**Kick-off: spatial ALD rotary deposition system**

Makers of laser optics and photonic wafers want the dense oxide films of atomic layer deposition, but batch machines are too slow for them. We will build a vacuum machine whose turntable carries the substrates past fixed gas zones, one film cycle per turn. Sales expects 10 machines a year.

**Process**
- Growth of at least 1 µm/h. The process group gives 0.1 nm per turn.
- At least six 200 mm wafers per batch, or optics 200 mm across and up to 25 mm thick.
- Up to 180 °C, at about 2 mbar.
- Four liquid precursors, at least 0.6 l each, and three plasma gases. Leaks and spills must be caught and extracted; the site gives 250 Pa of suction.

**Site**
- Loading by hand, or by the customer's robot through a standard wafer slit: 236 × 46 mm clear, its middle 1112 mm above the underside of our base.
- The customer's dry pump connects by ISO-K 100.
- Supply: 400 V three-phase, 32 A.
- The machine must enter without a crane, through a doorway 1.6 m wide and 2.5 m high. Overhanging operator equipment may be unbolted for this. Mass at most 2200 kg.
- The ceiling is at 3.3 m, also while the machine is open.

**Use**
- One standing operator runs, loads and cleans it, without lifting gear. Screen and keyboard must follow the operator and park out of the way.
- ISO 12100 and EN 60204-1 apply.

**Cost**
Factory cost at most €160,000 per machine, with no more than €15,000 of tooling for the whole project.

**Means**
We have the usual equipment builder's shop: machining, sheet metal, welding, clean assembly and electrical work. Our suppliers cover castings, forgings, extrusions, plastics, rubber, ceramics, springs, heat treatment, coatings and catalogue vacuum parts.

**Design reasoning**

**How many wafers pass a doorway**

Growth sets the speed. At 0.1 nm per turn, 1 µm/h needs 167 rpm. I design for 200 rpm, which gives 200 × 60 × 0.1 nm = 1.2 µm/h. At a radius of 380 mm the wafer then feels 17 g, so it needs a real pocket rim and not just friction.

I choose seven seats on a 380 mm radius, in a table 1020 mm across. Neighbouring seats stand 330 mm apart, which leaves room between them for test glasses. Ten seats at that spacing would need a radius of 534 mm. The housing would grow from 1284 to about 1590 mm, and nothing could then stick out in a 1.6 m doorway.

The seats are 30 mm deep. A hollow aluminium carrier brings a wafer up flush; without the carrier, a thick optic goes in.

**Keeping two gases apart**

The four zones are precursor 60°, purge 120°, plasma 60° and purge 120°. A turn takes 0.3 s, so each purge gets 0.1 s, twice as long as a reaction. The purge sectors and the injector hang 2.5 mm above the table, and nitrogen curtains fill that gap. Spent precursor leaves by its own collector and a flue along the liner, and meets most of the plasma's gas only at the pump port.

The plasma zone faces the slit. It has no sector under the head plate, so a wafer on raised pins passes 15 mm below the plate with the lid shut. The lift's pins rise 50 mm on an air cylinder. Vacuum pulls the bellows up with about 103 N, and a spring of some 140 N keeps the pins out of the table if air fails.

The gap settles the chamber's thickness. The floor carries the table at its middle. Taken as an uncut plate resting on its rim, 50 mm of aluminium bows 0.84 mm under 1 bar. At 30 mm this becomes up to 0.84 × (50/30)³ = 3.9 mm, and the table could touch the sectors. Lid and floor are both 50 mm of 5083. With heat added I expect about 1.3 mm of gap to remain, still to be measured. Threaded hangers set and level the head by 2 mm a turn, and slots let the hot plate grow.

The heater plate lies 3 mm under the table. Both are hard anodised, to radiate well. At 260 °C the plate should give a cold table about 3.5 kW, half by radiation and half through the gas. Three elements total 6 kW.

**Turning the table**

The table's inertia is about 8.4 kg m². A 5:1 belt alone would present a 0.0019 kg m² rotor with 8.4/25/0.0019 = 177 times its own inertia. A 3:1 bevel gearhead ahead of the belt makes 15:1 and a ratio of 20. The 3000 rpm servo then gives exactly 200 rpm and 4.77 × 14.25 = 68 N m, which reaches speed in under 3 s. The 17-4PH spindle runs in two angular contact bearings on the air side, under a water-cooled magnetic fluid seal.

**Getting 300 kg out of the way**

I could raise the lid straight up on columns. But the gas head would then hang face down over the table, behind guides, and it must be cleaned. A rear hinge turns it to face the front end. At 70° the cover's front edge stands 2.97 m above the floor on castors, below the ceiling.

Lid, head and cover come to about 305 kg, or some 1940 N m at the hinge. A self-locking 10 kN actuator on a 245 mm lever gives 2450 N m when shut, a reserve of 26%. Opening takes 50 s.

Stainless would break this. Thinned to 36 mm for equal stiffness, the lid plate would weigh about 296 kg instead of 139, add roughly 1030 N m, and stall the actuator. The lid hangs from its arms on collared bushes, and disc springs press it down, so it settles evenly on its O-ring. A hand-operated bolt secures it when open. An ISO-K 400 hatch gives access to the electrode's lead, stud and upper insulator screws without opening the lid.

**Liquids in a box, machine on wheels**

Each canister is bored from 316L bar, so no weld lies under the liquid; it holds about 0.77 l. All four stand in an exhausted stainless box. Its floor behind the sills holds about 7 l, against 3.1 l if every canister empties. Heated valves, the carrier header and a heated vapour header sit above them. Vapour crosses the hinge in a corrugated steel hose inside an extracted outer hose. Six gas sticks in the cabinet's exhausted upper part feed plasma gases, purges and carrier. Draught switches must prove both extractions before gas valves open.

The frame is sawn box tube, MIG welded. Four M36 jacks outside the housing lower castors rated at 700 kg; on a level floor they carry 1900/4 = 475 kg each on average. In service the machine stands on six levelling feet.

The screen and keyboard ride on a two-part arm from a bracket that unbolts.

**Ten a year**

The tooling limit rules out cast chamber parts and pressed panels. The chamber wall is plate, rolled and welded, with its faces machined afterwards. Vacuum welds lie inside, and screws in blind holes there are vented. Panels are laser-cut and folded, so their shapes stay at straight bends. Turned parts start from stock diameters. Gas parts are 316L tube with orbital welds. Pillow blocks, servo, actuator, valves, flow controllers, gauges and O-rings are bought.

Assembly starts with the welded frame. The chamber is lowered in and bolted; spindle, drive, wafer lift and exhaust go in from below. Liner, heater and table follow from above. The lid is built up with its gas head, laid on its seal and only then coupled to the hinge. Cabinet, source box, lines and wiring come next, then the panels. The hatch is shut only after these, because its clamps do not pass through the top cover. Jacks and operator station follow, and the leak test of the closed chamber comes last.

**Where it stands**

- Growth: 1.2 µm/h by calculation; met if 0.1 nm per turn holds.
- Batch: seven wafers, met. Optics: the 30 mm depth is met, but a 200 mm blank has 20 mm of play in the 220 mm seat, and one 25 mm thick lies 5 mm low. It needs a ring that centres and raises it, which I have not designed. Missed until then.
- 180 °C and 2 mbar: to be tested.
- Precursors and plasma gases: four at 0.77 l, where 0.6 l is asked, and three; met. Spill volume: 7 l for 3.1 l; met. Extraction, which I estimate at 0.6 m/s through one open box end, is to be tested. Plasma gas crosses the hinge in a plain PTFE hose, whose end joints lie outside the extraction: missed there, until it gets an extracted outer hose and joint shrouds like the vapour's.
- Pump flange: the foreline ends in ISO-K 100; met. Slit: 248 × 47 mm with its middle at 1112 mm, but its 9.5 mm corner radii cut 0.2 mm into the corners of the 236 × 46 mm window; missed by that much. Radii of 8 mm must replace them: √(2² + 7.5²) = 7.8 mm clears.
- Supply: 12 kW; the busiest phase draws 4 + 2 + 6.5 + 4.4 + 2.5 = 19.4 A of its 32 A; met. The machine also needs air at 6 bar, cooling water at 2 l/min and nitrogen, which the brief doesn't list; the buyer must be asked whether the site has them.
- Doorway: about 1434 mm with the castors swung outward and the operator station off, 2245 mm high, against 1600 and 2500 mm; met. Rolling in without a crane: met on a level floor only. If a sill lifts one wheel, two diagonal castors can carry about 950 kg each, more than their 700. Castors and jacks must be sized for the heavier of those corners, still to be worked out.
- Mass: 1900 kg of the allowed 2200 kg, estimated; met, to be weighed.
- Ceiling: 2.97 m under 3.3 m; met.
- One standing operator, no lifting gear: met for running, by the powered lid. Missed for loading by hand from the floor: in service the shroud's top stands about 1.45 m high and the wafers lie 0.32 m below it, so the operator needs a step. Missed for cleaning: the open gas head reaches about 2.5 m above the floor, so its upper part needs steps, and the liner comes out only after the heater plate and the table, which weighs about 50 kg and needs a hoist. Loading and head need a railed platform along both sides, as most of the head is out of reach from the front end; its height is to be tried. The flue's tunnel must become a loose piece and the liner come in sections, which lift past the table and out below the open gas head; their joints have to be worked out, and cleaning under the table is to be tried.
- Screen and keyboard: they park, but follow only along the near side, about as far as the table's axis. At the front end, where the lid's buttons are, missed. The column must move forward and the shoulder swing further, worked out with the lid's sweep and the platform. The keyboard tray's rear edge stands about 1.23 m above the floor in service, high for a short person.
- Safety standards: missed, as the lid lacks two safeguards; the rest is to be assessed. The lid's rim has no safety edge; I rely on two-hand control. The gas head would reach an arm before such an edge did, so light curtains round the opening must stop the lid; a second person's hands are free. Their places and distances have to be worked out with the platform. The table has no mechanical brake, only electrical braking. A standstill monitor must keep the lid's drive off until the table rests; how it senses this, and its wiring, have to be worked out.
- Cost and tooling: not costed; a priced parts list and tooling list must be set against €160,000 and €15,000 before release. Welded plate, folded sheet and catalogue drives serve them.

One more weak spot: the vapour hose keeps a 100 mm radius, but its bend reverses near the lid. Its life needs a cycling test.

**Not yet safe to roll or open**

The model that follows doesn't yet have the stronger castors and jacks, the platform, the optic's ring, the slit's smaller radii, the liner in sections with its loose tunnel, the new place and swing of the operator station, the plasma hose's extracted jacket, the light curtains and the standstill monitor. Its release waits for all of them; castors, jacks, platform, light curtains and standstill monitor protect people.

design.py (build123d, millimetres) builds the pieces and their assembly, and ends with product, the parts list, where each made piece names the folder of its shop programs. Its other words: bodies: what moves as one, the first standing still; joins: how the copies of a body hold; joints: a tree, each at 0 in the pose drawn; stops: copies that meet at the end of a range; loops: pins that close a linkage; couples: gears, screws, belts and cables; springs: their two ends; order: each copy with the way it comes from, and how far; show: about six seconds of the product at work; carries: the load of its use; yearly: how many are made in a year; spec: the ratings, loads, sizes and flows of such a product; drives: what moves each axis; tools: tool points with their payload; harnesses: wires and cables with their ends, holds and runs, cut to length. Part 1 of 10:

FILE: design.py
"""Rotary spatial plasma ALD machine. Origin: the table's axis at the floor; wafer slit toward +x, cabinet toward -x."""
import math

from build123d import *


# Housing
HALF = 642  # half the width
END_HALF = 322  # half the end face
FACET_X, FACET_ANGLE = 215, 30  # where the side turns in, and by how much
FACET_L = (HALF - END_HALF) / math.sin(math.radians(FACET_ANGLE))
END_X = FACET_X + FACET_L * math.cos(math.radians(FACET_ANGLE))
REAR_X = -1007
BASE_Z, BELT_Z, SEAM_Z, TOP_Z = 160, 1120, 1578, 1730
SHEET, GAP = 1.9, 0.5  # panel thickness; half the gap at a seam
PLATE, THICK_PLATE = 12.7, 15.88
SPLIT_X = -248  # seam between the black side panels
END_RETURN = 27  # the end panel's fold onto each facet
SOURCE_PANEL = (-962, -538, 357, 1211)  # x0, x1, z0, z1
SOURCE_OPENING = (-925, -575, 385, 1090)
SOURCE_SCREWS = [(-940, 775), (-560, 775)]
SOURCE_PANEL_T, PAN_W, PAN_Z, PAN_DEPTH, HOOK_REACH = 2.66, 278, (433, 825), 20, 8  # a pan stiffens each panel inside, and hooks behind the box's sill
ACCESS_PANEL = (-292, 292, 445, 832)  # y0, y1, z0, z1
ACCESS_OPENING = (-245, 245, 480, 797)
END_SCREW_Y = 272
DOCK_W, DOCK_H, DOCK_T, DOCK_Z = 170, 58, 15.88, 871
STOP_AT, BUTTONS_AT, BUTTON_TRAVEL = (-197, 1066), [(-293, 1069), (-293, 1016)], 4
ENABLE_AT = (545, 1040)  # the button for the second hand, on the far facet
SHROUD_SIDE_X, SHROUD_FACET_S, DECK_POST_X = (-104, 163), (54, 586), (-980, -480)  # screw columns
SHROUD_SCREW_Z = (1133, 1557)
PORT_SIDE_X, PORT_FACET_S, PORT_Z = (-49, 139), (181, 531), 1365
PORT_COVER_D, PORT_COVER_PCD, PORT_OPENING_D = 147, 120, 104
HOOD_X, HOOD_Z, HOOD_CHAMFER, HOOD_NOTCH = -785, 2132, 155, 210
DECK_EDGE_X = -745  # leaves room for the lid's arms
COVER_Z, COVER_SCREW_Z, TARGET_W, TARGET_L = SEAM_Z + 2, 1588, 90, 27
COVER_CORNER_X, COVER_CREASE_X, COVER_REAR_X, COVER_SLOPE = -228, -262, -632, 21.5
COVER_HOLES = (250, 480, 145)  # over the gas flange, round the hatch, over the monitor window

# Frame
RAIL, RAIL_WALL, TUBE_R = 82.55, 4.8, 6
CROSS_WALL, CROSS_R, RAIL_BUSH_D, RAIL_BUSH_THREAD, RAIL_BUSH_DEPTH = 7.94, 12, 22.225, 12, 28
RAIL_TOP = BASE_Z + RAIL
POST_W, POST_D, POST_WALL = 76.2, 50.8, 4.8
BED_Z, BED_HOLE_D = BELT_Z - PLATE, 1090
POST_L = BED_Z - RAIL_TOP
BAR, DOCK_BAR_T, STRIP_T, STRIP_Y = 19.05, 6.35, 4.76, 255
FRAME_T, FRAME_LEG, FRAME_BAND, FRAME_H, CLINCH_D = 9.53, 50, 140, SEAM_Z - 8 - BELT_Z, 5.4
BEAM, BEAM_L = 76.2, 1200
MAST, MAST_Y = 50.8, 150
MID_RAIL_X, FOOT_Y, CABINET_FOOT_Y, FOOT_DROP = 150, 385, 300, 35
FOOT_THREAD, FOOT_THREAD_L, FOOT_BUSH_D, FOOT_HOLE_D, CABLE_TUBE_D, CABLE_TUBE_WALL = 20, 40, 44.45, 44.5, 28.575, 1.6
SLING_AT, SLING_D = [(-820, -545), (560, -390)], 36

# Transport jacks
JACK_S, JACK_X, JACK_OUT = 474, -1460, 125  # along the facet, along the cabinet, out from the wall
JACK_W, JACK_T, JACK_Z0, JACK_Z1 = 256, 9.53, 156, 388
JACK_D, JACK_PITCH, JACK_TOP = 36, 4, 458
JACK_NUT_D, JACK_NUT_Z, JACK_NUT_H = 63.5, 363, 61
JACK_FOOT, CASTOR_H, JACK_HEX, JACK_HEX_H, JACK_RELIEF, JACK_SPIGOT = 145, 166, 27, 20, 8, 11
JACK_NECK = JACK_TOP - JACK_HEX_H - CASTOR_H - THICK_PLATE
JACK_TURN = 360 * (JACK_NUT_Z - CASTOR_H - THICK_PLATE) / JACK_PITCH  # degrees until the foot meets the nut
WHEEL_D, WHEEL_W, CASTOR_TRAIL, CASTOR_HOLES = 104, 42, 54, 90

# Cabinet
CAB_X, CAB_HALF, CAB_Z0, CAB_Z1 = -1647, 485, 480, 2165
CAB_DEPTH, CAB_MID = REAR_X - CAB_X, (REAR_X + CAB_X) / 2
CAB_TUBE, CAB_WALL, CAB_WIDE = 50.8, 4.8, 101.6
CAB_POST_X, CAB_POST_Y = (CAB_DEPTH - CAB_TUBE) / 2, CAB_HALF - CAB_TUBE / 2
CAB_RAIL_Z, RAIL_SCREW = (1111, 1742), 36
CAB_PANEL_W, GASKET_T = 606, 2
LOW_PANEL_Z, LOW_PANEL_H = (795.5, 1426.5), 582  # middles, height
TOP_PANEL_Z, TOP_PANEL_H = 1953, 374
FAN_AT, FAN_SIZE, FAN_HOLES, GRILLE_D, GRILLE_H = (-1516, 1866), 92, 82.5, 128, 20
STUB_X, STUB_D, STUB_H, STUB_FLANGE = -1140, 102, 78, 170
DOOR_W, DOOR_Z0, DOOR_Z1, DOOR_DEPTH, DOOR_OPEN = 450, 495, 1738, 18, 192
BACK_W, BACK_H, BACK_Z, BACK_LIP = 944, 410, 1955, 16  # the gas box's own cover, over the doors
FAN_DUCT_W, FAN_DUCT_DEPTH, FAN_DUCT_TOP = 108, 100, 1922  # the fan draws from the electrics, past the gas box
DOOR_PIN_X, DOOR_PIN_Y, LATCH_Y, LATCH_Z, LATCH_GRIP = CAB_X - 12, 460, 45, (1690, 558), DOOR_DEPTH + 1 + CAB_TUBE

# Chamber
CHAMBER_D, BORE_D, WALL_T, RIM_R = 1220, 1120, 19.05, 597
FLOOR_T, FLANGE_T, LID_T = 50, 30, 50
FLOOR_Z, LID_Z = BELT_Z + FLOOR_T, 1480
LID_TOP = LID_Z + LID_T
LID_RING, DOVETAIL_MOUTH, DOVETAIL_ANGLE = (1150, 7), 6.4, 24  # bore and cord; the groove keeps the ring when the lid lifts
SLIT_W, SLIT_H, SLIT_Z = 248, 47, 1272
SLIT_R, SLIT_WALL, PORT_T = 9.525, 19, 25
KF_TUBE, KF_BORE, KF_STUB_L, KF_SEAT, RING_WEB = 44.45, 38, 50, 18, 3.9  # KF40
KF_OUT = KF_STUB_L - KF_SEAT

# Wafer slit and hatch
PORT_X, PORT_W, PORT_H, PORT_MID_Z = END_X - 1, 416, 220, 1278
BLANK_W, BLANK_H = 360, 176
HATCH_D, HATCH_BORE, HATCH_T, HATCH_WEB, HATCH_Z = 450, 400, 17, 5.6, 1787  # ISO-K 400; z of the seal
CLAW_H, CLAW_BOLT = HATCH_WEB / 2 + HATCH_T + 7, 12.5
HATCH_WALL, HATCH_OPENING = 6.35, 340

# Table and heater
POCKETS, PITCH_R, WAFER_D, WAFER_T = 7, 380, 200, 0.725
TABLE_D, TABLE_T, WAFER_Z = 1020, 35, 1260
TABLE_Z = WAFER_Z - TABLE_T
SEAT_D, SEAT_DEPTH, SEAT_BORE = 220, 30, 190
MONITOR_ANGLE = -360 / POCKETS
HEATER_D, HEATER_BORE, HEATER_Z, HEATER_T = 1020, 480, 1203, 19  # hard anodised like table and carriers: at 260 C it gives 3.5 kW to a cold table, 1.2 kW at 200 C
ELEMENT_R, ELEMENT_D, SHIELD_Z, THIN = (275, 350, 470), 8, 1185, 1.21
LINER_H, LINER_D, LINER_SCREW_Z = 270, BORE_D - 0.2, 1420
HEATER_PORT, SENSOR_PORT = (310, -100), (310, -135)  # radius and angle of the two feedthroughs
TAIL_D, TAIL_BEND, TAIL_R, TAIL_IN = 4, 8, 13, 45  # the elements' cold tails; their circle in the gland, and how far they enter it
TAIL_BOWS = [(286, 55)], [(330, 60)], [(425, 48), (385, 10)]  # out along the port's radius, and aside
GUIDE_W, GUIDE_DEPTH, SLIDE_PLAY, HEATER_GROWTH = 10.6, 7, 0.2, 4.5
TABLE_PROBE, PROBE_GROOVE, PROBE_REACH, PROBE_BODY = (180, 15), (8, 10), 7, 30  # radius and angle; width and depth of the groove that it stands in
ELEMENT_GAP, COLD_END_D, COLD_END_L, PROBE_L, PROBE_HEAD = 6, 7, 10, 9, 10
HEATER_POST_R, HEATER_POST_ANGLE, STRAP_W, STRAP_T = 410, 37, 20, 3.04
GLASS_D, GLASS_T, EYE_THREAD = 25.4, 2, 12

# Spindle and drive
SPINDLE_D, SEAL_D, PULLEY_BORE, BEARING_FIT = 50, 60, 45, 0.01  # the bearings sit on k5
BEARING_D, BEARING_W, BEARING_Z = 90, 20, (945, 1035)  # 7210
POLE_Z, POLE_H, MAGNET_H, POLE_RING = (1070, 1095), 15, 10, (85, 3)
CAP_NIP = 0.5  # the cap's flange stands off the housing, so that its screws clamp the outer rings
PILOT_SEAT, STACK_PLAY = 11, 0.8  # only the housing's flange bears on the floor; the magnet holds the poles together, and the air presses them up to the bleed ring
HOUSING_D, HOUSING_Z, HOUSING_PILOT, HOUSING_FLANGE, HOUSING_SHOULDER, HOUSING_RING = 130, 940, 110, 200, 79, (125, 5)
HUB_Z, HUB_TOP, HUB_D, PILOT_PLAY = 1180, 1240, 80, 0.1
END_LOCK, TABLE_LOCK = (13, 18, 1.1), (8.4, 13, 0.8)  # serrated washers: bore, outside, thickness
PULLEY_Z0, PULLEY_Z1, BELT_MID, BELT_W = 865, 925, 899, 30
BELT_PITCH, BELT_TEETH, TABLE_TEETH, MOTOR_TEETH, MOTOR_Y = 8, 150, 120, 24, 285.4
TABLE_PULLEY_R, MOTOR_PULLEY_R = (n * BELT_PITCH / (2 * math.pi) for n in (TABLE_TEETH, MOTOR_TEETH))
BELT_LEAN = math.asin((TABLE_PULLEY_R - MOTOR_PULLEY_R) / MOTOR_Y)
BELT_RUN = MOTOR_Y * math.cos(BELT_LEAN)
MOTOR_Z, MOTOR_SQ, MOTOR_L, MOTOR_SPIGOT, MOTOR_PCD, MOTOR_SHAFT = 935, 130, 156, 110, 145, 22
MOTOR_TORQUE, MOTOR_PEAK, TABLE_RPM = 4.77, 14.3, 200
GEAR_RATIO, GEAR_YIELD, GEAR_H, MOTOR_SOCKETS = 3, 0.95, 140, (150, 207)  # with the belt 15 to 1: the table's 8.4 kg m2 are 20 times the rotor's
TORQUE_GAIN, MOTOR_AXIS = GEAR_RATIO * GEAR_YIELD * TABLE_TEETH / MOTOR_TEETH, MOTOR_SQ / 2 - GEAR_H
BRUSH_Z, BRUSH_SEAT, BRUSH_THREAD, INNER_SPACER_D = 1000, HOUSING_D / 2, 12, 60
HOME_R, HOME_Z, HOME_D, HOME_L, PULLEY_WEB, BLEED_Z, BLEED_D = 120, 915, 12, 50, 12, BELT_Z - 8, 4.2
BLEED_VALVE_L, BLEED_VALVE_AT, BLEED_COIL = 65, 35, 50
GUARD_Z, GUARD_H, GUARD_HALF, GUARD_POSTS = 842, 71, [(70, -168), (168, -70), (168, 38), (52, 340)], [(0, 172), (-35, 206), (35, 206)]

# Cooling water
WATER_THREAD, WATER_PITCH, WATER_BORE, FITTING_L, FLOW_SWITCH_L = 9.73, 0.907, 5.5, 20, 64  # G1/8
SPOT_DEPTH, WATER_SPOT, BLEED_SPOT = 1, 19, 13  # flats for the sealing rings of fittings that stand on a round
COOLER_D, COOLER_Z, COOLER_H, COOLER_GROOVE = 146, 1056, 44, (112, 28)  # round the fluid seal; the groove's root and width
CHANNEL_D, CHANNEL_X, CHANNEL_Y, CHANNEL_MOUTHS, PLUG_D, PLUG_PITCH, PLUG_DEPTH = 9.5, (-300, 210), 140, (585, 520), 12, 1.5, 16
WATER_Y, COUPLING_D, COUPLING_IN = (140, 190), 18, 22

# Wafer lift
LIFT, PIN_R, PIN_D, PIN_HOLE_D, PIN_TIP_Z = 50, 75, 6, 12, 1222
POT_Z, POT_FLOOR, POT_BORE, POT_RING = 1044, 12, 176, (184, 4)
SPIDER_Z, SPIDER_T, LIFT_ROD_D, LIFT_BUSH_D = 1058, 7.94, 16, 22
BELLOWS_L, CYLINDER_Z, CYLINDER_HOLES, PISTON_Z = 90, 845, 32.5, 22
SPRING_D, SPRING_WIRE, SPRING_COILS, SPRING_FREE, SPRING_SEAT = 60, 4, 5, 141, 3  # 3 N/mm: 142 N with the pins down, 290 N with them up

# Gas head
GAS_GAP, SECTOR_T, SECTOR_R0, SECTOR_R1, SECTOR_SINK = 2.5, 25, 50, 510, 17  # vacuum bows lid and floor in and heat lengthens spindle and hangers: the gap closes to about 1.3
SECTOR_Z = WAFER_Z + GAS_GAP
HEAD_Z, HEAD_D = SECTOR_Z + SECTOR_T, 1060
HEAD_TOP = HEAD_Z + PLATE
HANGER_R, HANGER_D, HANGER_SPIGOT, HANGER_THREAD, HANGER_STUD, HANGER_NUT_H, HEAD_GROWTH = 450, 25.4, 18, 24, 41, 12, 2.5
HANGER_L = LID_Z - HEAD_Z - HANGER_NUT_H - 4  # leaves 4 under the lock nut: turning the hangers sets and levels the gap, 2 mm a turn
PURGE_ANGLE, INJECTOR_ANGLE, PUMP_SLOT, SIGHT_BOSS = 120, 60, 16, 24
CURTAIN_R, NOTCH_ANGLE, NOTCH_W, NOTCH_DEPTH = (95, 485), 25, 8, 5  # the notches lead nitrogen to the middle
COLLECTOR_R, COLLECTOR_WALL, COLLECTOR_DEPTH, COLLECTOR_SCREW_R = 555, 8, 17, 522
FLUE_R, FLUE_ANGLE, FLUE_FACETS, TUNNEL_W, TUNNEL_H = 520.5, 62, 5, 100, 26  # spent precursor goes down behind the flue's wall, and through the tunnel into the pump port
FLUE_TOP, FLUE_GAP, FLUE_MOUTHS = SECTOR_Z - 2, 3.5, 3  # the cap lies close under the collector and round the table, which grows 2.1 at 200 C
TUNNEL_LAP = 20  # past the pump port's middle: the chamber's share is throttled, so the flue draws gas in at its gaps
TUNNEL_X = THIN - FLUE_R * math.cos(math.radians(FLUE_ANGLE / FLUE_FACETS / 2))
PLASMA_R0, PLASMA_R1, PLASMA_ANGLE, DARK_SPACE = 250, 495, 48, 3
ELECTRODE_Z, INSULATOR_D, INSULATOR_H, PLASMA_SHIELD_H = SECTOR_Z + 28, 30, 22, 35
STUD_CAP_D, STUD_CAP_H, LEAD_ANGLE = 69.85, 30, 120
LUG_ROOM_W, LUG_ROOM_L, LEAD_GRIP, BOND_ANGLE = 12, 19, 4.6, 240  # shield and cap are earthed, keep the dark space round stud and lug, and grip the lead's braid
STUD_D, STUD_HEAD, STUD_HOLE, VENT_D = 8, 16, 19, 2
STUD_L = HEAD_TOP + PLASMA_SHIELD_H - ELECTRODE_Z - PLATE  # ends level with the shield
GAS_TUBE_R, GAS_TUBE_D, GAS_TUBE_WALL, GAS_TUBE_Z = 88, 12.7, 1.2, (1595, 1620)

# Lid lift
HINGE_X, HINGE_Z, HINGE_D, LID_OPEN = -700, 1510, 50, 70
PILLOW_Y, PILLOW_H, PILLOW_BOLTS, PILLOW_HUB = 200, 57.2, 159, 32.6  # UCP210
PILLOW_FOOT = 21
STAND_TOP = HINGE_Z - PILLOW_H
ARM_Y, ARM_T, ARM_H, ARM_EYE, KEY_W, KEY_DEPTH, KEY_ROOM, KEY_PLAY = 300, 50.8, 50, 96, 14, 5.5, 3.8, 0.02
FLOAT, FLOAT_BUSH_D, FLOAT_COLLAR = 2.6, 22, 5
FLOAT_SEAT_D, FLOAT_SEAT_T = 34, 10  # the bolts are tightened to 130 N m, 40 kN: the seats spread this on the aluminium, and bridge the pillow blocks' slots
FLOAT_Z = LID_TOP + FLOAT_SEAT_T
LEVER, LEVER_Y, ARM_BOLT_X = 245, 16.5, (210, 325, 440)
ACTUATOR_X, ACTUATOR_L, ACTUATOR_OUT = HINGE_X - LEVER, 500, 5  # pin to pin when drawn in; out by this much with the lid shut
ACTUATOR_FORCE, ACTUATOR_SPEED, ACTUATOR_STROKE = 10000, 5, 300
ACTUATOR_Z = HINGE_Z + ACTUATOR_L + ACTUATOR_OUT
MAST_TOP = ACTUATOR_Z + 30
EYE_PIN_D, EYE_PIN_GRIP, CLIP_T = 12, 2 * (LEVER_Y + THICK_PLATE) + 0.35, 1.1
LOCK_R, LOCK_D, LOCK_HOLE_D, LOCK_TRAVEL, LOCK_Y = 180, 16, 20, 20, LEVER_Y + THICK_PLATE + 2  # the bolt that holds the open lid
LOCK_SLEEVE_D, LOCK_SLEEVE_L, LOCK_STOP_Z, LOCK_RING_Z, LOCK_RING = 34.925, 76, 45, 28, (12, 2)
LOCK_HEAD_D, LOCK_HEAD_T, LOCK_ROD_D, LOCK_ROD_STUD, KNOB_D = 30, 10, 12.7, 12, 32  # a rod leads out through the far shroud to a knob
LOCK_END = LOCK_SLEEVE_L + LOCK_TRAVEL + LOCK_HEAD_T
LOCK_ROD_L = HALF + LOCK_TRAVEL + 6 - LOCK_Y - LOCK_END
DOG_D, DOG_L = {8: 5.5, 16: 12}, 4  # points of set screws ISO 4028

# Exhaust, ISO-F 100
EXHAUST_X, ISO_D, ISO_T, ISO_BORE, ISO_PCD = -440, 165, 12, 102, 145
TRAP_D, TRAP_NECK, TRAP_L, THROTTLE_H, FLEX_L, VALVE_ARM, POPPET_TRAVEL = 215.9, 90, 300, 40, 156, 108, 30
TRAP_RIM, TRAP_COLLAR_T, TRAP_RING, TRAP_END_T, TRAP_WALL, FORELINE_WALL = 266, PLATE, (218, 4), 8, 2.8, 2
TRAP_TOP = BELT_Z - RING_WEB
TRAP_Z = TRAP_TOP - 2 * TRAP_NECK - TRAP_L
THROTTLE_Z = TRAP_Z - RING_WEB - THROTTLE_H
FLEX_Z = THROTTLE_Z - RING_WEB - FLEX_L
FORELINE_Z = FLEX_Z - RING_WEB - VALVE_ARM
BAY_RAIL_X, PIPE_CLAMP_X, PIPE_CLAMP_W, PIPE_CLAMP_T = -620, (-965, -640), 152, 25.4
FORELINE_X, OUTLET_X, FORELINE_D = EXHAUST_X - VALVE_ARM - RING_WEB, -1700, 101.6

# Gas panel, face seals 1/4
FACE_SEAL_D, FACE_SEAL_PITCH, GAS_BORE, GAS_AXIS = 14.29, 1.411, 4.6, 12.7
VALVE_L, FILTER_L, FLOW_L, UNION_L, GLAND_L, ELBOW_L = 57, 84, 124, 18, 28, 24
FILTER_AT = VALVE_L + UNION_L
FLOW_AT = FILTER_AT + FILTER_L + UNION_L
SHUT_AT = FLOW_AT + FLOW_L + UNION_L
STICK_X, PLASMA_Y, CARRIER_Y, PURGE_Y = -1445, (-310, -260, -210), 310, 370
STICK_END = STICK_X + SHUT_AT + VALVE_L + GLAND_L
GAS_PANEL_X, GAS_PANEL_L, GAS_PANEL_W, GAS_PANEL_H, BRIDGE_T = -1255, 376, 798, 22, 3.04
FLOW_PLATE_W, FLOW_PLATE_T = 46, 3  # each controller is screwed down from above, through its foot plate
GAS_FLOOR_Z = CAB_RAIL_Z[1] + CAB_TUBE / 2 + SHEET
GAS_Z = GAS_FLOOR_Z + GAS_PANEL_H + GAS_AXIS

# Gas lines
LINE_D, LINE_WALL, HEADER_D, HEADER_BORE, HEADER_SEAT, MANIFOLD_L = 6.35, 0.9, 15.88, 12.68, 6.4, 130
HOSE_X, HOSE_Y, LOOP_Z, BRACKET_T, BULKHEAD_IN, BULKHEAD_OUT = -850, 150, (1110, 1135), 4.76, 30, 24
LINE_END_Z = BELT_Z + BEAM + BRACKET_T - BULKHEAD_IN
UNION_Y, UNION_Z, LINK_X = -235, GAS_Z + 86, -1105  # the plasma line's bulkhead; its face seal lies inside the gas box
DETOUR_X, DETOUR_AT = -975, (-878, 280)  # the far purge line goes round the extract pipe
INLET_X, INLET_Y, INLET_Z = -620, (-HOSE_Y, -GAS_TUBE_R, GAS_TUBE_R, HOSE_Y), 1560  # plasma gas, purge, purge, vapour
TUBE_RAMP_X, TUBE_CLAMP_X, HOSE_L = (-250, -420), -545, (415, 415, 415, 502)  # the vapour's metal hose keeps a radius of 100
BOOT_D, BOOT_BORE, WELL_D, WELL_BORE, WELL_FOOT = 32, 22.2, 25.4, 22, 4  # the heating goes over the fittings, and in a well down to the gas head
WELL_Z, WELL_TOP, LAGGED_SEAT = HEAD_TOP + 80, LID_TOP + RING_WEB + 16, 19.05
WELL_HEAD_D, WELL_HEAD_H, WELL_TAB = 30, 14, (38, 233, 5)  # the slide-in heater; its tab's reach, angle and thickness
LINE_BEND, TAPE_T, NITROGEN_Y, LID_CABLE_Y, FIBRE_D, COAX_D, TUBE_SCREW_Y = 2.5, 3, -180, 119, 3.175, 4.763, 60  # the first: radius of the bends, in diameters

# Precursor sources
SOURCE_X, SOURCE_Y, SOURCE_Z, LEG_X = -800, (-470, -300, 300, 470), 520, 30
CANISTER_D, CANISTER_BORE, CANISTER_H, CANISTER_LID, GLAND_SEAT, JACKET_T, JACKET_BASE = 100, 92, 125, 12, 4, 14, 39
LEG_Z = SOURCE_Z + CANISTER_H + CANISTER_LID - GLAND_SEAT + GLAND_L
HEADER_Z, HEADER_L = LEG_Z + 2 * VALVE_L + UNION_L + GLAND_L + HEADER_SEAT, 970
SOURCE_SHELF_W, SOURCE_SHELF_L = 290, 320
VAPOUR_Y, BYPASS_OUT, BYPASS_DROP, LAGGING_T = SOURCE_Y[-1], 30, 60, 8  # the purge enters the vapour header at one end, and the vapour leaves at the other
BYPASS_X = SOURCE_X + LEG_X + HEADER_SEAT + GLAND_L + VALVE_L
HEADER_CLAMP_Y, HEADER_CLAMP_T, HEADER_CLAMP_H = (-220, 230), PLATE, 30
BOX_X, BOX_Z, BOX_TOP, BOX_BAND = (-922, -596), 409, HEADER_Z + HEADER_CLAMP_H, 20  # the exhausted box; behind its sills it holds 7 l
FOAM_T, FOAM_SQUEEZE, SHORT_TUBE_L = 5, 1.7, CANISTER_H - 15
RISER_TOP = HEADER_Z + HEADER_SEAT + SHORT_TUBE_L
BOX_HALF = HALF - FOAM_T + FOAM_SQUEEZE - BRACKET_T
BOX_HOLE_Y, BOX_HOLE_Z, BOX_PILOT_AT, BOX_SWITCH_AT, SMALL_HOLE, TUBE_HOLE = (-90, 130), 660, (-885, -280), (-680, -60), 20, 7.5
EXTRACT_D, EXTRACT_WALL, EXTRACT_HOLE, EXTRACT_AT, EXTRACT_Z = 101.6, 3.4, 103, (-853, 375), 2055  # with 250 Pa at the stub, 0.6 m/s through an open end of the box
EXTRACT_BEND, EXTRACT_WAY = 1.5, 108  # the bend's radius in diameters; the cut-outs that the pipe passes
PLENUM_Y, PLENUM_L, PLENUM_Z, PLENUM_LIP, PLENUM_HOLES = (-66, 432), 186, 2000, 20, 4  # leads from the pipe to the stub; the gas box breathes through its floor
JOINT_D, JOINT_WALL, JOINT_Z, JOINT_GRIP, JOINT_PORT_Z, OUTER_HOSE_D = 38.1, 1.2, (-22, 42), 10, 10, 24  # shrouds round the vapour hose's face seals, on the ends of its outer hose
HOSE_STUB_D, HOSE_STUB_HOLE, HOSE_STUB_L = 9.53, 9.7, 35
RELIEF_Z, RELIEF_OUT, RELIEF_HOSE_Z = 30, 50, 1250
BOSS_D, BOSS_H, CUP_THREAD, CUP_STUD, CUP_T, CUP_RIM, CUP_DROP = 57.15, 32, HANGER_THREAD, 44, 6, 4, 19.5  # screwed down, a cup lets its canister out of the face seals

# Electrics
MOUNT_W, MOUNT_H, MOUNT_T = 940, 520, 4.76
RAIL_X, RAIL_L, RAIL_H, RAIL_UP, SERVO_AT = 122.5, 535, 7.5, (114, -126), (-310, 130)
TRUNK_X, TRUNK_UP, TRUNK_W, TRUNK_H, TRUNK_WALL, TRUNK_SLOT = 167, (240, -12, -240), 40, 80, 2, 16  # wiring ducts: the upright one's place, the level ones' heights
TRUNK_MID, TRUNK_SLOTS = TRUNK_X - TRUNK_W / 2 - MOUNT_H / 2, [MOUNT_H * (k - 9.5) / 20 for k in range(20)]
DUCT_X, DUCT_Y, DUCT_W, DUCT_H, DUCT_SCREW_X = (-1020, 190), 155, 110, 60, (MID_RAIL_X, BAY_RAIL_X, REAR_X + RAIL / 2)
TIE_ROD_Y, TIE_ROD_D, TIE_ROD_L, FLOOR_SLOT = 230, 15.88, 720, (-1230, -1090, 80, 415)
DUCT_TIE_X, DUCT_LANE, TIE_MOUNT_H, EDGE_Y = (-880, -520, -60), 12, 6, 425
WALL_X, WALL_HOLE_Z, BED_BUSH_AT, MAINS_X, MAINS_Y, SERVICE_Z, AIR_Y = REAR_X - 12, 1085, (700, -290), -1500, 330, 320, -280
ISOLATOR_Z, ISOLATOR_HOLES, ISOLATOR_H, GLAND_D, GLAND_H, LUG_T = 900, 48, 76, 32, 35, 1
SWITCH_D, SWITCH_L, SWITCH_GAP, SWITCH_REACH, SWITCH_Y = 18, 70, 3, 75, 150
SIGNAL_Y, PILOT_Y, COAX_Y, FIBRE_Y, TOP_HOLE_Z, PILOT_HOLE_AT, BUS_HOLE_AT = -60, -270, 390, -300, 1697, (-1260, -100), (-1260, 200)  # where cables and hoses leave the electrics
DRAUGHT_AT, DRAUGHT_D, DRAUGHT_H, DRAUGHT_SOCKET = (-1545, -215), 54, 36, 40  # the switch that proves the gas box's extraction
BUS_PORTS, BUS_PORT_Z = (-42, -16), 46
BOARD_AT, BOARD_W, BOARD_H, BOARD_T, STANDOFF_H = (335, 0), 150, 100, 1.6, 10
BOARD_HOLES = [(i * (BOARD_W / 2 - 5), j * (BOARD_H / 2 - 5)) for i in (-1, 0, 1) for j in (-1, 1)]
BOARD_PLUGS = {**{f"J{k + 1}": (19 * k - 37, -33) for k in range(6)}, "J7": (35, 38), "J8": (-62, 20), "J9": (-62, -21)}
MODULES = {  # width, height, depth, depth of the shoulders, terminals a side
    "Main switch": (71.2, 85, 68, 44, 4), "Three-pole breaker": (53.4, 85, 68, 44, 3), "One-pole breaker": (17.8, 85, 68, 44, 1), "Contactor": (45, 85, 97, 70, 5),
    "Control supply": (85, 125, 128, 118, 6), "Heater relay": (45, 100, 110, 95, 2), "Terminal row": (148.8, 48, 42, 31.5, 24), "Controller": (130, 100, 75, 55, 20),
    "Digital module": (70, 100, 75, 55, 18), "Analogue module": (45, 100, 75, 55, 9), "Safety relay": (22.5, 100, 115, 85, 6), "Heat limiter": (22.5, 100, 115, 85, 4),
    "Lid reverser": (22.5, 100, 110, 85, 4), "Circuit protector": (45, 90, 115, 85, 8), "Rail clamp": (9.5, 46, 28, 16, 0),
}
RAIL_ROWS = [["Rail clamp", *row, "Rail clamp"] for row in (
    ["Main switch", *["Three-pole breaker"] * 3, *["One-pole breaker"] * 3, *["Contactor"] * 2, "Control supply", "Circuit protector"], ["Terminal row", *["Heater relay"] * 8],
    ["Controller", *["Digital module"] * 2, *["Analogue module"] * 3, "Safety relay", "Heat limiter", "Lid reverser"], ["Terminal row"] * 3)]
WALL_UNITS = {  # plate, place on it, width, height, depth
    "Plasma supply": (0, (-296, -130), 180, 180, 220), "Valve island": (1, (310, -165), 210, 90, 60), "Spectrometer": (1, (310, 175), 200, 160, 110),
}
FRONT_SOCKETS = {  # on the front: diameter and places
    "Plasma supply": (12, [(-60, 45)]), "Spectrometer": (8, [(-30, -40), (10, -40)]),
    "Valve island": (8, [(22 * k + 22, -22) for k in range(4)] + [(20 * (k % 4) - 80, -10 - 20 * (k // 4)) for k in range(8)] + [(20 * k - 90, 28) for k in range(6)] + [(0, -30)]),
}
UNIT_SOCKETS = {  # on the edge toward the plate's middle: plug, place across, height over the plate, width
    "Plasma supply": [("pluggable 5.08 4", 60, 25, 24), ("pluggable 3.81 4", 60, 60, 20)], "Valve island": [("D-sub 25", -70, 30, 54)],
    "Spectrometer": [("pluggable 3.81 2", -85, 30, 12), ("RJ45", -70, 62, 16)],
}

# Operator station
COLUMN_X, COLUMN_Y, COLUMN_D, COLUMN_SEAT, COLUMN_Z0, COLUMN_Z1 = -413, -742, 76.2, 76, 218, 1083
SHELF_W, SHELF_L, COLUMN_FOOT, COLUMN_FOOT_TOP = 200, 196, 168, 303
SHOULDER_ANGLE, LOWER_ARM, ELBOW_ANGLE, UPPER_ARM = 225, 632, 125, 560
LOWER_ARM_Z, UPPER_ARM_Z, ARM_W, ARM_TALL, ARM_WALL, ARM_R = 1146, 1250, 50.8, 69.85, 6.35, 8
KNUCKLE_D, KNUCKLE_Z0, KNUCKLE_Z1, SOCKET_X0, SOCKET_X1, SOCKET_SCREW_X = 88, -50, 46, 55, 120, 68  # the screw holds the tube's inner end down
SOCKET_W, SOCKET_H, SOCKET_PLAY, NECK_X, CABLE_WAY, MILL_R = 64, 84, 0.3, 50, 34, 10
PIVOT_D, PIVOT_TUBE, PIVOT_WALL, PLAY, PIVOT_PRESS, STOP_THREAD, STOP_SLOT, CABLE_SLOT = 50, 50.8, 4.8, 0.06, 0.09, 16, 13, 28
WASHER_T, STOP_SCREW_Z, SHOULDER_Z0, SHOULDER_STOP_Z, ELBOW_TOP, COLLAR_D = 2, -29, 992, 1045, 53, 70
RIB_W, RIB_X, RIB_Z, RIB_TIP_Z, STOP_BOSS, SHOULDER_BORE = 44, 55, -78, -46, (36, 14), (60, 30)  # the last two: width and height
VESA, VESA_T, BRACKET_H, BRACKET_FOOT_X, BRACKET_RAMP = 100, 7.94, 22, 70, 40
COLUMN_JOURNALS = (0, COLUMN_FOOT_TOP + 1 - COLUMN_Z0), (SHOULDER_Z0 - 1 - COLUMN_Z0, COLUMN_Z1 - COLUMN_Z0)
SHOULDER_RANGE, ELBOW_RANGE, WRIST_RANGE = [-40, 30], [-120, 20], [-60, 60]
SCREEN_W, SCREEN_H, SCREEN_T, SCREEN_X, SCREEN_Z, STEM_TOP, SCREEN_SOCKETS = 593, 360, 34, 104, 1587, 1610, (130, -110)
TRAY_X, TRAY_Z, TRAY_TILT, TRAY_W, TRAY_L, TRAY_T = 108, 1350, 15.5, 506, 251, 4.76

# Threads
STANDOFF_DEPTH = 3.1  # of the tapped hole in a post, in diameters
PITCHES = {3: 0.5, 4: 0.7, 5: 0.8, 6: 1, 8: 1.25, 10: 1.5, 12: 1.75, 16: 2, SWITCH_D: 1, 20: 2.5, HANGER_THREAD: 2, JACK_D: JACK_PITCH}


# ---------------------------------------------------------------- places

UP, DOWN = (Align.CENTER, Align.CENTER, Align.MIN), (Align.CENTER, Align.CENTER, Align.MAX)
CUT = Mode.SUBTRACT
OVER = Rot(180, 0, 0)
X, Y, Z = Vector(1, 0, 0), Vector(0, 1, 0), Vector(0, 0, 1)
SIDES = (-1, 1)  # the operator's side, the far side


def polar(r, angle):
    return r * math.cos(math.radians(angle)), r * math.sin(math.radians(angle))


def spot(point, z_way, x_way=None):
    return Plane(point, x_dir=x_way, z_dir=z_way).location


def ring(r, count, z=0, start=0):
    return [Rot(0, 0, start + 360 * k / count) * Pos(r, 0, z) for k in range(count)]


def corners(x, y, z=0):
    return [Pos(i * x / 2, j * y / 2, z) for i in SIDES for j in SIDES]


def each(places, spots):
    return [place * s for place in places for s in spots]


def across(place, thickness=None):
    """The same place on the far side. A flat piece of that thickness is turned over."""
    plane = Plane(place)
    origin, x_way, z_way = (Vector(v.X, -v.Y, v.Z) for v in (plane.origin, plane.x_dir, plane.z_dir))
    return spot(origin, z_way, -x_way) if thickness is None else spot(origin + z_way * thickness, -z_way, x_way)


def both(places, thickness=None):
    return places + [across(place, thickness) for place in places]


def on(face, along, heights, out=0):
    return [face * Pos(s, z, out) for s in along for z in heights]


def upright(face, s, z, depth):
    """A post behind a wall; its -y looks out."""
    return face * Pos(s, z, -depth) * Rot(-90, 0, 0)


def plan(face, s, depth=0):
    point = (face * Pos(s, 0, -depth)).position
    return point.X, point.Y


def outline(rear, inset=0):
    """The housing's plan from x = rear forward, anticlockwise."""
    near = [(rear, inset - HALF), (FACET_X - inset * math.tan(math.radians(FACET_ANGLE / 2)), inset - HALF),
            (END_X - inset, inset * math.tan(math.radians(45 - FACET_ANGLE / 2)) - END_HALF)]
    return near + [(x, -y) for x, y in near[::-1]]


def cover_half(x):
    """Half the top cover's width on its rear facets."""
    return HALF - (COVER_CORNER_X - x) * math.tan(math.radians(FACET_ANGLE))


# Walls: x runs along the wall, y is the height over the floor, z looks out.
SIDE = spot((0, -HALF, 0), -Y, X)
FACET = Pos(FACET_X, -HALF) * Rot(0, 0, FACET_ANGLE) * Rot(90, 0, 0)
END = spot((END_X, 0, 0), X, Y)
REAR = spot((REAR_X - SHEET, 0, 0), -X, -Y)
CAB_SIDE = spot((CAB_MID, -CAB_HALF, 0), -Y, X)
CAB_BACK = spot((CAB_X, 0, 0), -X, -Y)

RAIL_Z, CAB_RAIL_Y = BASE_Z + RAIL / 2, CAB_HALF - RAIL / 2
CROSS_L, CAB_CROSS_L = 2 * (HALF - RAIL), 2 * (CAB_HALF - RAIL)
CAB_SPAN, CAB_TIE_L = CAB_DEPTH - 2 * CAB_TUBE, 2 * (CAB_HALF - CAB_TUBE)
FEET = [Pos(x, side * y, BASE_Z) for x, y in ((REAR_X + RAIL / 2, FOOT_Y), (MID_RAIL_X, FOOT_Y), (CAB_X + RAIL / 2, CABINET_FOOT_Y)) for side in SIDES]
JACKS = both([upright(FACET, JACK_S, 0, 0), Pos(JACK_X, -CAB_HALF)])
JACK_AXES = each(JACKS, [Pos(0, -JACK_OUT)])
PORT_COVERS = both(on(SIDE, PORT_SIDE_X, [PORT_Z]) + on(FACET, PORT_FACET_S, [PORT_Z]))
SLIT = spot((PORT_X, 0, PORT_MID_Z), X, Y)
SLIT_CLAWS = each([SLIT], [Pos(i * 110, j * BLANK_H / 2) * Rot(0, 0, 90 * j) for i in SIDES for j in SIDES]
                  + [Pos(i * BLANK_W / 2, y) * Rot(0, 0, 90 - 90 * i) for i in SIDES for y in (-20, 60)])
HATCH = Pos(PITCH_R, 0, HATCH_Z)
HATCH_CLAWS = each([HATCH], ring(HATCH_D / 2, 8, 0, 22.5))
HINGE = spot((HINGE_X, 0, HINGE_Z), -Y, X)
ACTUATOR = spot((ACTUATOR_X, 0, ACTUATOR_Z), -Z, -X)
LOCK = HINGE * Pos(*polar(-LOCK_R, LID_OPEN), -LOCK_Y) * OVER
ACTUATOR_PINS = [spot((ACTUATOR_X, 0, z), -Y, X) for z in (ACTUATOR_Z, HINGE_Z)]
PILLOWS = [Pos(HINGE_X, side * PILLOW_Y, STAND_TOP) * Rot(0, 0, 90 + 90 * side) for side in SIDES]
PILLOW_GRUBS = [Pos(0, 8 - PILLOW_HUB, PILLOW_H) * Rot(0, side * 60, 0) * Pos(0, 0, HINGE_D / 2 + 8) for side in SIDES]
BEARINGS = [Pos(0, 0, BEARING_Z[0] + BEARING_W) * OVER, Pos(0, 0, BEARING_Z[1])]  # back to back
MOTOR = Pos(0, MOTOR_Y, MOTOR_Z)
LOAD = Pos(PITCH_R, 0)
SEATS = ring(PITCH_R, POCKETS, WAFER_Z - SEAT_DEPTH)
LIFT_PINS = ring(PIN_R, 3, 0, 60)
STUD_CAP = LOAD * Pos(0, 0, HEAD_TOP + PLASMA_SHIELD_H) * Rot(0, 0, LEAD_ANGLE)
BOND_SEATS = [LOAD * Rot(0, 0, BOND_ANGLE) * spot((r, 0, z), Z, way) for r, z, way in ((85, HEAD_TOP + PLASMA_SHIELD_H, X), (HATCH_OPENING / 2 + 12, LID_TOP, -X))]  # the discharge's return, from shield to lid
SIGHT = Pos(*polar(PITCH_R, MONITOR_ANGLE))
GLASS_SEATS = ring(PITCH_R, POCKETS, 0, 180 / POCKETS)
COLD_ENDS = {r: [Rot(0, 0, HEATER_PORT[1] + side * ELEMENT_GAP / 2) * Pos(r, side * 5) for side in SIDES] for r in ELEMENT_R}
PULLEY_GRUB = spot((0, MOTOR_SHAFT / 2 + 11.2, 0), Y)
EXHAUST = Pos(EXHAUST_X, 0)
FORELINE = spot((FORELINE_X, 0, FORELINE_Z), -X, Z)
TRAP_ENDS = [EXHAUST * Pos(0, 0, TRAP_Z), EXHAUST * Pos(0, 0, TRAP_TOP) * OVER]
ISO_BOLTS = ring(ISO_PCD / 2, 8, 0, 22.5)
COLUMN = Pos(COLUMN_X, COLUMN_Y)
SHOULDER = COLUMN * Pos(0, 0, LOWER_ARM_Z) * Rot(0, 0, SHOULDER_ANGLE)
ELBOW = SHOULDER * Pos(LOWER_ARM, 0, UPPER_ARM_Z - LOWER_ARM_Z) * Rot(0, 0, ELBOW_ANGLE)
WRIST = ELBOW * Pos(UPPER_ARM, 0)
KNUCKLES = [SHOULDER * Pos(LOWER_ARM, 0) * Rot(0, 0, 180), WRIST * Rot(0, 0, 180)]
SCREEN = WRIST * spot((SCREEN_X, 0, SCREEN_Z - UPPER_ARM_Z), X, Y)
TRAY = WRIST * Pos(TRAY_X, 0, TRAY_Z - UPPER_ARM_Z) * Rot(0, TRAY_TILT, 0)
FAN = CAB_SIDE * Pos(FAN_AT[0] - CAB_MID, FAN_AT[1], GASKET_T)
GAS_BOX_BACK = CAB_BACK * Pos(0, BACK_Z)
DOOR_HINGES = [Pos(DOOR_PIN_X, side * DOOR_PIN_Y, z) for side in SIDES for z in (DOOR_Z0 + 200, DOOR_Z1 - 200)]
LATCHES = [latch * Rot(0, 0, turn) for z, turn in zip(LATCH_Z, (0, 180)) for latch in on(CAB_BACK, (LATCH_Y, -LATCH_Y), [z], DOOR_DEPTH + 1)]  # behind the upper and the lower tie
BUTTONS = [END * Pos(*at) for at in BUTTONS_AT] + [across(FACET * Pos(*ENABLE_AT))]
COLUMN_SEATS, CABINET_SEATS = on(SIDE, (COLUMN_X - 68, COLUMN_X + 68), [222]), each([Pos(CAB_MID, 0)], corners(280, 2 * CAB_POST_Y, CAB_Z0))
SHAFT_ENDS, TABLE_SEATS = [Pos(0, 0, HUB_TOP), Pos(0, 0, PULLEY_Z0) * OVER], ring(75, 6, WAFER_Z - 10)
HOOD_SEAT, DUCT_SEATS = Pos(HOOD_X - 16, -560, SEAM_Z), each([Pos(STUB_X, 0, CAB_Z1)], ring(72, 4, 0, 45))

# Water ways
CHANNEL_Z = BELT_Z + FLOOR_T / 2
CHANNELS = [*[(spot((CHANNEL_MOUTHS[0], side * CHANNEL_Y, CHANNEL_Z), X, Z), CHANNEL_MOUTHS[0] - CHANNEL_X[0] + CHANNEL_D) for side in SIDES],
            (spot((CHANNEL_X[0], -CHANNEL_MOUTHS[1], CHANNEL_Z - 2), -Y, Z), CHANNEL_MOUTHS[1] + CHANNEL_Y + CHANNEL_D)]  # a U in the chamber's floor: mouth and length
CHANNEL_PORTS = [Pos(CHANNEL_X[1], side * CHANNEL_Y, BELT_Z) * OVER for side in SIDES]
COOLER_PORTS = each(ring(COOLER_D / 2 - SPOT_DEPTH, 2, COOLER_Z + COOLER_H / 2, 45), [spot((0, 0, 0), X, Z)])
WATER_COUPLINGS = on(CAB_BACK, [-y for y in WATER_Y], [SERVICE_Z], SHEET)

# KF40 flange faces, z looking out of the chamber
WALL_PORTS = [Rot(0, 0, math.degrees(math.atan2(c.position.Y, c.position.X))) * spot((BORE_D / 2 + KF_STUB_L, 0, PORT_Z), X, Z) for c in PORT_COVERS]
FLOOR_PORTS = [Pos(*polar(r, angle), BELT_Z - KF_OUT) * OVER for r, angle in ((PITCH_R, MONITOR_ANGLE), HEATER_PORT, SENSOR_PORT, (450, 140), (450, 120), (450, -120))]
LID_PORTS = [Pos(*polar(PITCH_R, angle), LID_TOP + KF_OUT) for angle in (MONITOR_ANGLE, 60)]
KF_PORTS = WALL_PORTS + FLOOR_PORTS + LID_PORTS
KF_MATES = each(FLOOR_PORTS + LID_PORTS, [Pos(0, 0, RING_WEB)])

# Gas parts: gas runs along z
STICKS = [spot((STICK_X, y, GAS_Z), X, Z) for y in (-PURGE_Y, *PLASMA_Y, CARRIER_Y, PURGE_Y)]
VALVE_FOOT = [spot((-GAS_AXIS, side * 9, VALVE_L / 2 - side * 9), X) for side in SIDES]
FLOW_FOOT = [spot((FLOW_PLATE_T - GAS_AXIS, side * (FLOW_PLATE_W / 2 - 4.5), FLOW_L / 2 - side * 34.5), X) for side in SIDES]
BULKHEADS = [Pos(HOSE_X, y, BED_Z if y == HOSE_Y else BELT_Z + BEAM + BRACKET_T) for y in INLET_Y]  # the vapour's stands lower, on an insulating arm: its metal hose needs the length
LID_INLETS = [spot((INLET_X, y, INLET_Z), -X, Z) for y in INLET_Y]
VAPOUR_JOINTS = [BULKHEADS[3] * Pos(0, 0, BULKHEAD_OUT), LID_INLETS[3]]
HOSE_STUBS = [VAPOUR_JOINTS[0] * spot((0, JOINT_D / 2 - JOINT_WALL - GAP, JOINT_PORT_Z), Y),  # on the lower shroud; on the extract pipe, for that shroud and for the relief valve
              *[Pos(*EXTRACT_AT, z) * spot(way * (EXTRACT_D / 2 - EXTRACT_WALL), way, Z) for z, way in ((VAPOUR_JOINTS[0].position.Z + JOINT_PORT_Z, -Y), (RELIEF_HOSE_Z, X))]]
PLENUM = spot((WALL_X, sum(PLENUM_Y) / 2, PLENUM_Z), Z, Y)
PLENUM_SEATS = [Pos(WALL_X - x, y, CAB_Z1) for x, y in ((75, PLENUM_Y[0] - 12), (PLENUM_L + 12, PLENUM_Y[0] + 140), (PLENUM_L + 12, PLENUM_Y[1] - 30))]
PLASMA_UNION = spot((WALL_X, UNION_Y, UNION_Z), -X, Z)
SOURCES = [Pos(SOURCE_X, y, SOURCE_Z) for y in SOURCE_Y]
LEGS = [spot((SOURCE_X + side * LEG_X, y, LEG_Z), Z, Y * y) for side in SIDES for y in SOURCE_Y]  # four inlets, four outlets
BYPASS = spot((BYPASS_X, -VAPOUR_Y, HEADER_Z), -X, Y)  # on the vapour header, inside its heating: lets the carrier gas purge the line while all sources are shut
HEADERS = [spot((SOURCE_X + side * LEG_X, 0, HEADER_Z), Z, Y) for side in SIDES]
SOURCE_BOSSES = [Pos(SOURCE_X, y, BOX_Z + SHEET) for y in SOURCE_Y]
BOX_ENDS = [spot((sum(BOX_X) / 2, side * BOX_HALF, (BOX_Z + BOX_TOP + SHEET) / 2), Y * side, X) for side in SIDES]
BOX_SWITCH = Pos(*BOX_SWITCH_AT, BOX_TOP + SHEET) * Rot(0, 0, -90) * OVER
SHELVES = [Pos(SOURCE_X, side * sum(SOURCE_Y[2:]) / 2, RAIL_TOP) for side in SIDES]
VENT_INLET = KF_MATES[5] * spot((-42, 0, 46), -X, Y)


def drop_line(x, y, hose_y, low, high=GAS_Z):
    return LINE_D, LINE_WALL, [(x, y, high), (HOSE_X, y, high), (HOSE_X, y, low), (HOSE_X, hose_y, low), (HOSE_X, hose_y, LINE_END_Z)]


def lid_tube(start, y, high):
    turn = [(start[0], y, high)] if start[1] != y else []
    return GAS_TUBE_D, GAS_TUBE_WALL, [(*start, HEAD_Z), (*start, high), *turn, (TUBE_RAMP_X[0], y, high), (TUBE_RAMP_X[1], y, INLET_Z), (INLET_X + 24, y, INLET_Z)]


CARRIER_X, VAPOUR_X, VAPOUR_Z = SOURCE_X - LEG_X, SOURCE_X + LEG_X, RISER_TOP + 45

LINES = {  # diameter, wall, and the corners of the centre line
    "Plasma link": (LINE_D, LINE_WALL, [(x, UNION_Y, z) for x, z in (
        (STICK_END + HEADER_SEAT, GAS_Z + HEADER_SEAT), (STICK_END + HEADER_SEAT, GAS_Z + 38), (LINK_X, GAS_Z + 38), (LINK_X, UNION_Z), (WALL_X - BULKHEAD_OUT - GLAND_L, UNION_Z))]),
    "Plasma line": drop_line(WALL_X + BULKHEAD_IN, UNION_Y, -HOSE_Y, LOOP_Z[1], UNION_Z),
    "Near purge line": drop_line(STICK_END, -PURGE_Y, -GAS_TUBE_R, LOOP_Z[0]),
    "Far purge line": (LINE_D, LINE_WALL, [(STICK_END, PURGE_Y, GAS_Z), (DETOUR_X, PURGE_Y, GAS_Z), (*DETOUR_AT, GAS_Z - 100), (*DETOUR_AT, LOOP_Z[1]),
                                           (DETOUR_AT[0], HOSE_Y - 34, LOOP_Z[1]), (HOSE_X, GAS_TUBE_R, LOOP_Z[1]), (HOSE_X, GAS_TUBE_R, LINE_END_Z)]),
    "Carrier line": (LINE_D, LINE_WALL, [(STICK_END, CARRIER_Y, GAS_Z), (CARRIER_X, CARRIER_Y, GAS_Z), (CARRIER_X, CARRIER_Y, RISER_TOP)]),
    "Vapour line": (LINE_D, LINE_WALL, [(VAPOUR_X, VAPOUR_Y, RISER_TOP), (VAPOUR_X, VAPOUR_Y, VAPOUR_Z), (VAPOUR_X, HOSE_Y, VAPOUR_Z), (HOSE_X, HOSE_Y, VAPOUR_Z), (HOSE_X, HOSE_Y, BED_Z - BULKHEAD_IN)]),
    "Bypass line": (LINE_D, LINE_WALL, [(CARRIER_X, 0, HEADER_Z - HEADER_SEAT), (CARRIER_X, 0, HEADER_Z - BYPASS_DROP),
                                        *[(BYPASS_X + GLAND_L + BYPASS_OUT, y, HEADER_Z - drop) for y, drop in ((0, BYPASS_DROP), (0, 0), (-VAPOUR_Y, 0))], (BYPASS_X + GLAND_L, -VAPOUR_Y, HEADER_Z)]),
    "Extract pipe": (EXTRACT_D, EXTRACT_WALL, [(*EXTRACT_AT, BOX_TOP + SHEET), (*EXTRACT_AT, EXTRACT_Z), (WALL_X - 10, EXTRACT_AT[1], EXTRACT_Z)]),
    "Purge tube": lid_tube((0, -GAS_TUBE_R), -GAS_TUBE_R, GAS_TUBE_Z[0]),
    "Plasma tube": lid_tube((GAS_TUBE_R, 0), -HOSE_Y, GAS_TUBE_Z[1]),
    "Vapour tube": lid_tube((-GAS_TUBE_R, 0), HOSE_Y, GAS_TUBE_Z[1]),
}

# Mounting plates and their rails; z looks to the doors
MOUNTS = [spot((REAR_X - CAB_TUBE - MOUNT_T, 0, z), -X, -Y) for z in LOW_PANEL_Z]
RAILS = [mount * Pos(-side * RAIL_X - RAIL_L / 2, up, RAIL_H) for mount, side in zip(MOUNTS, SIDES) for up in RAIL_UP]
TRUNKS = ([mount * Pos(side * TRUNK_X, 0) * Rot(0, 0, 90) for mount, side in zip(MOUNTS, SIDES)]
          + [mount * Pos(side * TRUNK_MID, up) for mount, side in zip(MOUNTS, SIDES) for up in TRUNK_UP][:-1])  # the field's cables leave the lowest control rail downward
ROWS = [[(name, rail * Pos((RAIL_L + sum(MODULES[left][0] for left in row[:k]) - sum(MODULES[right][0] for right in row[k + 1:])) / 2, 0)) for k, name in enumerate(row)]
        for rail, row in zip(RAILS, RAIL_ROWS)]
BOARD = MOUNTS[1] * Pos(*BOARD_AT, STANDOFF_H)
ISOLATOR = spot((MAINS_X, CAB_HALF + GASKET_T + SHEET, ISOLATOR_Z), Y, -X)
MAINS_INLET, AIR_INLET, NITROGEN_INLET = (CAB_BACK * Pos(-y, SERVICE_Z, SHEET) for y in (MAINS_Y, AIR_Y, NITROGEN_Y))
DRAUGHT_SWITCH = Pos(*DRAUGHT_AT, GAS_FLOOR_Z - SHEET)
EARTH_STUDS = [Pos(FLOOR_SLOT[0] - 90, 215, CAB_Z0 + CAB_TUBE + SHEET), spot((REAR_X, 260, RAIL_Z), -X, Z), ISOLATOR * spot((-75, 0, -SHEET), -Z, Y),
               spot((HINGE_X, -PILLOW_Y - POST_D / 2, HINGE_Z - 130), -Y, -X)]
EARTH_SEATS = [Rot(0, 0, 135) * spot((680, -80, BELT_Z), Z, Y), Rot(0, 0, 140) * spot((RIM_R, 0, FLOOR_Z), Z, -Y), spot((-520, -250, LID_TOP), Z, -X)]  # on bed plate, chamber and lid

# Guard switches of the source panels, the access panel, the doors and the lid's bolt; z looks at the guard, x to the bracket's weld
SWITCHES = [*[spot((REAR_X + POST_W + SWITCH_REACH, side * (HALF - SWITCH_GAP), SOURCE_OPENING[3] - 25), Y * side, -X) for side in SIDES],
            spot((END_X - SWITCH_GAP, -SWITCH_Y, ACCESS_OPENING[3] - 20), X, Z),
            *[spot((CAB_X - DOOR_DEPTH - 1 + SHEET + SWITCH_GAP, side * SWITCH_Y, CAB_RAIL_Z[1] - CAB_TUBE / 2 - SWITCH_REACH), -X, Z) for side in SIDES],
            LOCK * spot((0, LOCK_HEAD_D / 2 + SWITCH_GAP, LOCK_END - LOCK_HEAD_T / 2), -Y, -Z)]
SWITCH_BRACKETS = [switch * Pos(0, 0, -back - BRACKET_T) for switch, back in zip(SWITCHES, (25, 25, SHEET + DOCK_BAR_T - SWITCH_GAP, 25, 25, 25))]
